**Hand-over after the visit to a building-services installer**

They fix pipe clamps, cable trays and small switchgear in plant rooms, and they lose hours cutting and drilling supports on site. They want short, ready-to-fit lengths of slotted steel strut channel, used as wall rails or hung on rods. They need 200,000 a year.

**What it must fit**
- Their stock is 41 mm strut hardware. That fixes the outside at 41.3 mm square, the mouth at 22.2 mm, and the edges that the nut bears on at 7 mm in from the open face.
- Channel nuts are 35 x 20 mm. They go in through the mouth anywhere along the rail and turn a quarter turn.
- Flat fittings are 40 mm wide with a central hole, and are often set flush with the rail's end. They must seat on the steel.
- Anchors and rods are M12 with 24 mm washers, on a 50 mm grid, and up to 250 mm apart. Each may be 4 mm off its mark along the rail.

**What it must do**
- Carry 4 kN, hung from one nut midway between supports 250 mm apart, without a permanent bend.
- Fit a space 350 mm long.
- Weigh no more than 0.9 kg, since one fitter holds it overhead while starting a nut.
- Last 20 years in damp, unheated rooms (ISO 9223 class C3, 0 to 60 °C) without the steel rusting.

**The ends**
- People have cut their hands and scalps on sawn strut. No cut edge may be exposed at the ends, which must be easy to see at head height.
- Whatever guards the ends must go on by hand, stay on against a 15 N pull, and come off with a screwdriver so that nuts can be slid in later.

No rail may need drilling, welding or painting on site.

# The design

**What the hardware leaves open**

The strut hardware fixes the outside, the mouth and the depth of the nut's bearing edges. I can choose the wall, the bends, the slots, the length, the coating and the way the ends are guarded.

The main load case is 4 kN at the middle of 250 mm. The bending moment is 4,000 x 250 / 4 = 250,000 Nmm, or 250 Nm. The same load also pulls on the two lips through a nut only 20 mm long, which is harder on the steel than the span is.

**How thick the wall can be**

A 1.5 mm wall would carry the span, but not the nut. Each lip takes 2 kN about 8 mm from the middle of the side wall. At the 235 MPa yield of S235, that moment needs about 180 mm of 1.5 mm steel to share it. With 2.5 mm the lever is 7 mm and the length needed falls to about 60 mm.

A 3 mm wall fails on shape. S235 wants an inside bend radius of about 0.8 thicknesses, so each outside radius would be 5.4 mm. The shoulder between wall and mouth is (41.3 - 22.2) / 2 = 9.55 mm wide and must hold two of them. The extra steel would also bring the rail to about 0.93 kg.

So the wall is 2.5 mm with 2 mm inside radii. The two 4.5 mm outside radii leave only 0.55 mm of flat on each shoulder, so a fitting bears on two narrow strips.

The lips turn in and then 7 mm back. The room between the side walls is 36.3 mm, and 35.8 mm at a shallow band rolled into each. A 35 mm nut lies across there with 0.8 mm to spare before zinc.

**Slots for anchors that miss their mark**

A round hole that let an M12 bolt move 4 mm either way would be 20 mm across, and a 24 mm washer would seat on a 2 mm rim. A slot 13 mm wide and 25 mm long gives 6.5 mm either way and leaves the washer about 5 mm of steel on each side.

Six slots at 50 mm match the grid and span 250 mm. The first is centred 17 mm from the end: 12 mm for half a washer, 4 mm for the anchor's error and 1 mm spare. The last is 38 mm from the other end. The steel is 305 mm long.

**Zinc after cutting, not before**

Strip bought with 20 micrometres of zinc would last about ten years at 2.1 micrometres a year, the top of class C3, and its slots and ends would be bare. Galvanising the finished length covers every edge. About 37 g on 0.08 m² is roughly 65 micrometres, or 31 years. The slots are punched 0.3 mm larger to leave room for it.

**Guarding the ends without lifting the fittings**

A sleeve over the outside would stand proud by its own wall and tilt a fitting set flush with the end. The guard therefore goes inside, behind a plate that covers the cut edge. The plate is 41.5 mm square, practically level with the zinc, and moulded in orange to be seen.

A solid plug would suit only one size of channel. I expect the rolled section to vary by about 0.4 mm either way, and the sheared ends to flare. A stiff plug would jam in one and drop out of the next, so the cap grips with springs.

Two wide legs stand along the side walls. They are 10 mm long and taper from 1.8 to 0.9 mm, and a bead near each tip is drawn 0.5 mm into the steel. With polypropylene at 1,400 MPa, about 35 mm wide, 1.46 mm mean thickness and a 7.6 mm lever, each presses with 1,400 x 35 x 1.46³ x 0.5 / (4 x 7.6³), or about 40 N. At a friction of 0.2, two legs hold 16 N. Low-density polyethylene, at roughly a fifth of the stiffness, would hold about 3 N.

Two small toothed tabs ride on the lips' edges and push the legs' ends into the bends of the back, so the cap cannot rattle up and down.

The legs and tabs may not be longer. The nut of a flush 40 mm fitting starts 10 mm from the end, exactly where they stop. Three ribs keep the plate flat. They lie low enough to pass under an M12 nut and washer on the inside of the back.

**Making 61 km of section a year**

Folding would take six bends a piece, or 1.2 million a year, with the lips closing around the tool. Roll forming makes the section continuously.

- **Channel:** the slots are punched in the flat strip, then the strip is rolled and sheared to length, the outer edges of both ends are rounded to 0.5 mm in deburring, and the piece is hot-dip galvanised. This asks for one even thickness and slots well clear of the bends; they have 9.5 mm. All six are punched as one group for each length, with 55 mm between the last slot of one length and the first of the next.
- **End cap:** injection moulded in polypropylene, parted at the plate's inner face. The beads and teeth are undercut, and one slide from the open side frees them all. The legs toe in by 0.7 degrees so that it draws. The feed is on the opposite edge.

Nothing is bought in for the rail itself. Nuts, fittings and anchors are the customer's.

**Putting it together**

1. Deburr and galvanise the channel, then lay it back up.
2. Push a cap into one end, tabs toward the lips, until its plate meets the steel.
3. Do the same at the other end.
4. Try a channel nut in sample pieces, then pack.

**Check against the brief**

- **Strut hardware:** met, except close to the caps. The nut has 2.2 mm of play in the mouth and 0.8 mm between the bands before zinc; on the narrowest section, 40.9 mm, zinc leaves it about 0.3 mm between the bands. The caps' tabs block the mouth for 10 mm, so a nut's middle must enter at least 27.5 mm from the end; it is then turned and slid back. Will that do for the installer? A flush fitting seats on steel, but its nut has no nominal clearance to the cap's tips. On the narrowest section the plate stands about 0.5 mm proud of the shoulders, so a fitting there must not overlap it. Both points stay open: the legs and tabs must be shortened to give the nut room, and the plate's open side cut back to the narrowest section's shoulders, with the grip and the steel's rounding worked out again.
- **Anchors:** met. The slots allow 6.5 mm either way, and at 4 mm off the end washer is still 1 mm inside the steel.
- **4 kN on 250 mm:** to be tested. Bending of the section is fine: even with a slot at midspan, where the section modulus would be about 2,870 mm³, the stress is 87 MPa against 235. The lips under a single nut are the doubt: they need about 60 mm of length to share the load and the nut is 20 mm long. The back under the anchor washers is to be tested with them. By that sum the lips yield unless the load spreads to three times the nut's length. The spread must be worked out before release; if it falls short, the strip must be of a stronger steel that still takes the 2 mm bends, such as S355MC, which needs about 40 mm.
- **Length:** met, 310 mm over the caps.
- **Mass:** met, 0.81 kg with zinc.
- **20 years in C3:** met for the steel, about 31 years by the sum above. A thin spot of 45 micrometres, the least that ISO 1461 allows on this thickness, would last 21.
- **0 to 60 °C:** missed by the caps as drawn. Creep may halve their grip over the years, from 16 N to 8 N, so they need the cure given under the 15 N pull, to be tested warm.
- **No exposed edge:** not yet shown, because the flare of the sheared ends isn't in the sum. At nominal size the plate overhangs the bare steel by 0.1 mm a side, but a 41.7 mm section with its zinc shows almost 0.2 mm of edge at each side wall and, since the cap seats against the back, about 0.3 mm on the open side. The outer edges of both ends are therefore rounded to 0.5 mm, which is more than the section's scatter alone can show; that costs a longer deburring pass at each end. The flare has to be measured on sheared lengths, and the rounding enlarged if more than 0.5 mm shows.
- **Easy to see:** met by the orange plates.
- **Fitted by hand:** to be tested. I estimate 70 to 90 N at nominal size; the narrowest section needs the heel of the hand.
- **15 N pull:** missed on the worst sections. At nominal size the legs alone hold 16 N when new, and creep may take that below 15 N; a wide section with flared ends may hold only 7 N from the start, by estimate. More grip would make narrow sections too hard to fit, so before release the legs' beads must be made to snap into small holes punched in the side walls near both ends, and still come free with a screwdriver. Just over 2 mm of each bead's length reaches into the steel, so the holes' place has to be worked out against the scatter of the shear, with a bead that always snaps in and still lets go. The holes' own edges must be kept from hands too. The model doesn't have these holes yet.
- **Removal:** to be tested. The plate's corners stand about 1.2 mm beyond the channel's rounder ones, which gives a screwdriver a place to start.
- **No site work:** met. Everything is bolted or clamped.

design.py (build123d, millimetres) builds the pieces and their assembly, and ends with product, the parts list, where each made piece names the folder of its shop programs. Its other words: bodies: what moves as one, the first standing still; joins: how the copies of a body hold; order: each copy with the way it comes from, and how far; carries: the load of its use; yearly: how many are made in a year; spec: the ratings, loads, sizes and flows of such a product; tools: tool points with their payload.

FILE: design.py
"""Slotted steel strut channel 41 x 41 with two push-in end caps."""
from build123d import *


# Channel: 41 mm strut system, for strut nuts 35 x 20 and flat fittings 40 wide
SIDE = 41.3
WALL = 2.5
LENGTH = 305
BEND_R = 2
END_R = 0.5  # outer edges of both ends, which show a little past the plate on wide sections
MOUTH = 22.2  # between the lips
LIP = 7  # from the shoulder to the edge that the nut bears on
INSIDE = SIDE / 2 - WALL  # from the axis to the inner faces of back and walls
LIP_EDGE = SIDE / 2 - LIP  # from the axis down to the lips' edges
RATED_N = 4000  # in the middle of a 250 span

# Shallow band rolled into the middle of each side wall
BAND_W, BAND_RAMP, BAND_DEPTH = 16, 3, 0.25
BAND_R = 5  # its bends
BAND_INSIDE = INSIDE - BAND_DEPTH  # from the axis to its inner face

# Slots for M12 bolts and rods (ISO 273 fine), punched as one group for each length
SLOTS = 6
SLOT_L, SLOT_W = 25, 13  # clear, once galvanised
ZINC_ROOM = 0.3  # punched so much larger
SLOT_PITCH = 50
FIRST_SLOT = 17  # from the end to its middle
SLOT_X = [FIRST_SLOT + i * SLOT_PITCH for i in range(SLOTS)]

# End cap: the plate that covers the cut edge
CAP_SIDE = 41.5  # level with the zinc, so that back and shoulders seat on steel
CAP_R, CAP_T = 2, 2.5
FRONT_SIDE, FRONT_R = 36, 1  # the flat inside the bevel
BEVEL_H, BLEND_R = 1, 0.8
DRAFT = 1
AXIS_Z = CAP_SIDE / 2

# End cap: legs and tabs are tapered leaf springs that press on the steel near their tips.
# They are drawn as moulded, into the steel by their grip, and bend aside so far when fitted.
STEM_L = 10  # clear of the nut of a fitting that is flush with the channel's end
STEM_T, STEM_TIP_T = 1.8, 0.9
STEM_GAP = 0.6  # from the root to the steel: room for zinc and the section's scatter
LAND, ROOT_R = 0.4, 0.4
PULL_N = 15

# End cap: two wide legs, whose beads press on the side walls; the washers' seat stays free
LEG_X = BAND_INSIDE - STEM_GAP - STEM_T / 2  # from the axis to the middle of the root
HOOK_PLAY = 0.6  # one end seats in the back's bend, the other stands free in the lip's hook
LEG_LEAN, LEG_LEAD = 0.25, 0.5  # the tip lies further out, and its corners lead in
LEG_TOE = 0.7  # degrees inward at the open side, as draft
BEAD_W, BEAD_RAMP = 15, 2.2
BEAD_GRIP = 0.5  # each leg presses with about 40 N
NOSE_PLAY = 0.4  # where the bead enters
RIBS, RIB_PITCH, RIB_Y = 3, 6, -2  # keep the plate flat, below the reach of an M12 nut
RIB_T, RIB_H, RIB_SLOPE = 1.4, 4.5, 55

TAB_W = 6
TAB_SPACING = MOUTH + 2 * WALL - TAB_W
TOOTH_GRIPS = (0, 0.2, 0.5)  # root to tip, rising as the tab bends away
TOOTH_PITCH, GULLET_R = 1.8, 0.25


def band(face):
    """The band's corners on a wall's face, from the back toward the lip."""
    flat = BAND_W / 2
    return [(face, flat + BAND_RAMP), (face - BAND_DEPTH, flat),
            (face - BAND_DEPTH, -flat), (face, -flat - BAND_RAMP)]


def make_channel():
    """Runs along +x from its end, with the back up."""
    half, mouth = SIDE / 2, MOUTH / 2
    outer = [(half, half), (half, -half), (mouth, -half)]
    inner = [(INSIDE, INSIDE), (INSIDE, -INSIDE), (mouth + WALL, -INSIDE)]
    outside = [(0, half), outer[0], *band(half), *outer[1:], (mouth, -LIP_EDGE)]
    inside = [(0, INSIDE), inner[0], *band(INSIDE), *inner[1:], (mouth + WALL, -LIP_EDGE)]
    with BuildPart() as channel:
        with BuildSketch(Plane.YZ) as profile:
            Polygon(*outside, *reversed(inside), align=None)
            for corners, radius in ((outer, BEND_R + WALL), (inner, BEND_R),
                                    (band(half) + band(INSIDE), BAND_R)):
                fillet([profile.vertices().sort_by_distance(corner)[0] for corner in corners], radius)
            mirror(about=Plane.YZ)
        extrude(amount=LENGTH, dir=(1, 0, 0))
        # Outer edges of both ends; the rounding runs on from the back to the lips
        fillet(channel.edges().filter_by(Axis.Y).group_by(Axis.Z)[-1], END_R)
        # Slots in the back
        with BuildSketch(Plane.XY.offset(INSIDE)):
            with Locations([(x, 0) for x in SLOT_X]):
                SlotOverall(SLOT_L + ZINC_ROOM, SLOT_W + ZINC_ROOM)
        extrude(amount=WALL, mode=Mode.SUBTRACT)
    return channel.part


def side_leg():
    """Stands on z = 0 along the side wall at +x, which only its bead touches."""
    across = Pos(X=LEG_X) * Rot(Z=-LEG_TOE) * Rot(X=90)
    steel = BAND_INSIDE - LEG_X
    crest, crest_z = steel + BEAD_GRIP, STEM_L - BEAD_RAMP - LAND
    with BuildPart() as leg:
        # The channel's inside, with draft and a lead-in, cut down to the stem
        with BuildSketch(Pos(Y=HOOK_PLAY / 2)):
            RectangleRounded(2 * INSIDE, 2 * INSIDE - HOOK_PLAY, BEND_R)
        extrude(amount=STEM_L, taper=DRAFT)
        chamfer(leg.edges().group_by(Axis.Z)[-1], LEG_LEAD)
        with BuildSketch(across):
            Polygon((-STEM_T / 2, 0), (STEM_T / 2, 0), (LEG_LEAN + STEM_TIP_T / 2, STEM_L),
                    (LEG_LEAN - STEM_TIP_T / 2, STEM_L), align=None)
        extrude(amount=SIDE, both=True, mode=Mode.INTERSECT)
        # Bead, with a lead-in from its nose
        with BuildSketch(across):
            Polygon((LEG_LEAN, crest_z - BEAD_RAMP), (crest, crest_z), (crest, crest_z + LAND),
                    (steel - NOSE_PLAY, STEM_L), (LEG_LEAN, STEM_L), align=None)
        extrude(amount=BEAD_W / 2, both=True)
    return leg.part


def lip_tab():
    """Stands on z = 0 with its saw teeth toward the lip's edge at y = 0; their ramps lead in."""
    rear = STEM_GAP + STEM_T
    gullets = [(STEM_GAP, STEM_L - n * TOOTH_PITCH) for n in range(len(TOOTH_GRIPS), 0, -1)]
    teeth = []
    for (y, z), grip in zip(gullets, TOOTH_GRIPS):
        teeth += [(y, z), (-grip, z), (-grip, z + LAND)]
    tip = [(STEM_GAP, STEM_L), (STEM_GAP + STEM_TIP_T, STEM_L)]
    with BuildPart() as tab:
        with BuildSketch():
            Rectangle(TAB_W, 2 * rear)
        extrude(amount=STEM_L, taper=DRAFT)
        with BuildSketch(Plane.YZ) as saw:
            Polygon((STEM_GAP, 0), *teeth, *tip, (rear, 0), align=None)
            fillet([saw.vertices().sort_by_distance(gullet)[0] for gullet in gullets], GULLET_R)
        extrude(amount=TAB_W, both=True, mode=Mode.INTERSECT)
    return tab.part


def plate_rib():
    """Runs along x from leg to leg, and slopes down at its ends so that the legs bend freely."""
    with BuildPart() as rib:
        with BuildSketch():
            Rectangle(2 * LEG_X, RIB_T)
        extrude(amount=RIB_H, taper=DRAFT)
        with BuildSketch(Plane.XZ):
            Trapezoid(2 * LEG_X, RIB_H, RIB_SLOPE, align=(Align.CENTER, Align.MIN))
        extrude(amount=RIB_T, both=True, mode=Mode.INTERSECT)
    return rib.part


def make_end_cap():
    """The plate's inner face is z = 0, the legs point to +z, and +y is toward the channel's back."""
    leg, tab, rib = side_leg(), lip_tab(), plate_rib()
    with BuildPart() as cap:
        # Plate with a bevelled, blended rim
        with BuildSketch():
            RectangleRounded(CAP_SIDE, CAP_SIDE, CAP_R)
        extrude(amount=BEVEL_H - CAP_T, taper=DRAFT)
        add(cap.faces().sort_by(Axis.Z)[0])
        with BuildSketch(Plane.XY.offset(-CAP_T)):
            RectangleRounded(FRONT_SIDE, FRONT_SIDE, FRONT_R)
        loft()
        front, rim, _ = cap.edges().filter_by(Plane.XY).group_by(Axis.Z)
        fillet(front + rim, BLEND_R)
        # Legs, and the ribs between them
        add([leg, leg.mirror(Plane.YZ)])
        with Locations((0, RIB_Y)), GridLocations(0, RIB_PITCH, 1, RIBS):
            add(rib)
        # Tabs
        with Locations((0, -LIP_EDGE)), GridLocations(TAB_SPACING, 0, 2, 1):
            add(tab)
        # Blends at the roots, except where the legs' ends meet the steel
        inner_face = cap.faces().filter_by(Plane.XY).group_by(Axis.Z)[1]
        roots = inner_face.edges().filter_by_position(Axis.X, -INSIDE, INSIDE)
        fillet(roots.filter_by_position(Axis.Y, BEND_R - INSIDE, INSIDE - BEND_R), ROOT_R)
    return cap.part


if __name__ == "__main__":
    channel, end_cap = make_channel(), make_end_cap()
    assembly = Compound(children=[
        Location((-LENGTH / 2, 0, AXIS_Z)) * channel,  # Channel-1
        Location((LENGTH / 2, 0, AXIS_Z), (90, -90, 0)) * end_cap,  # End cap-1
        Location((-LENGTH / 2, 0, AXIS_Z), (90, 90, 0)) * end_cap,  # End cap-2
    ])

product = {
    "name": "Slotted strut channel 41 x 41 with end caps",
    "yearly": 200000,
    "pieces": {
        "Channel": {"folder": "channel", "material": "mild steel S235", "finish": "zinc steel"},
        "End cap": {"folder": "end_cap", "material": "PP", "finish": "#f5601a plastic"},
    },
    "bodies": {"frame": ["Channel-1", "End cap-1", "End cap-2"]},
    # Sprung press fits: beads on both side walls, teeth on the lips, the legs' ends on the back
    "joins": [["End cap-1", "Channel-1", "press"], ["End cap-2", "Channel-1", "press"]],
    "order": [
        {"put": ["Channel-1"]},
        {"put": ["End cap-1"], "from": [1, 0, 0], "travel": 2 * STEM_L},
        {"put": ["End cap-2"], "from": [-1, 0, 0], "travel": 2 * STEM_L},
    ],
    "carries": [{"on": ["Channel-1"], "newtons": RATED_N}],
    "spec": {
        "size": [LENGTH + 2 * CAP_T, CAP_SIDE, CAP_SIDE],
        "grams": 775,  # without about 37 g of zinc
        "mates": [["Channel-1", "strut"]],
        "swap": {"pull": [1, 0, 0], "grip": "End cap-1", "release": "prise off", "live": False, "tools": True},
        "loads": [{"on": "Channel-1", "newtons": RATED_N, "way": [0, 0, -1], "at": [0, 0, AXIS_Z + SIDE / 2]},
                  {"on": "End cap-1", "newtons": PULL_N, "way": [1, 0, 0], "at": [LENGTH / 2 + CAP_T, 0, AXIS_Z]}],
    },
}
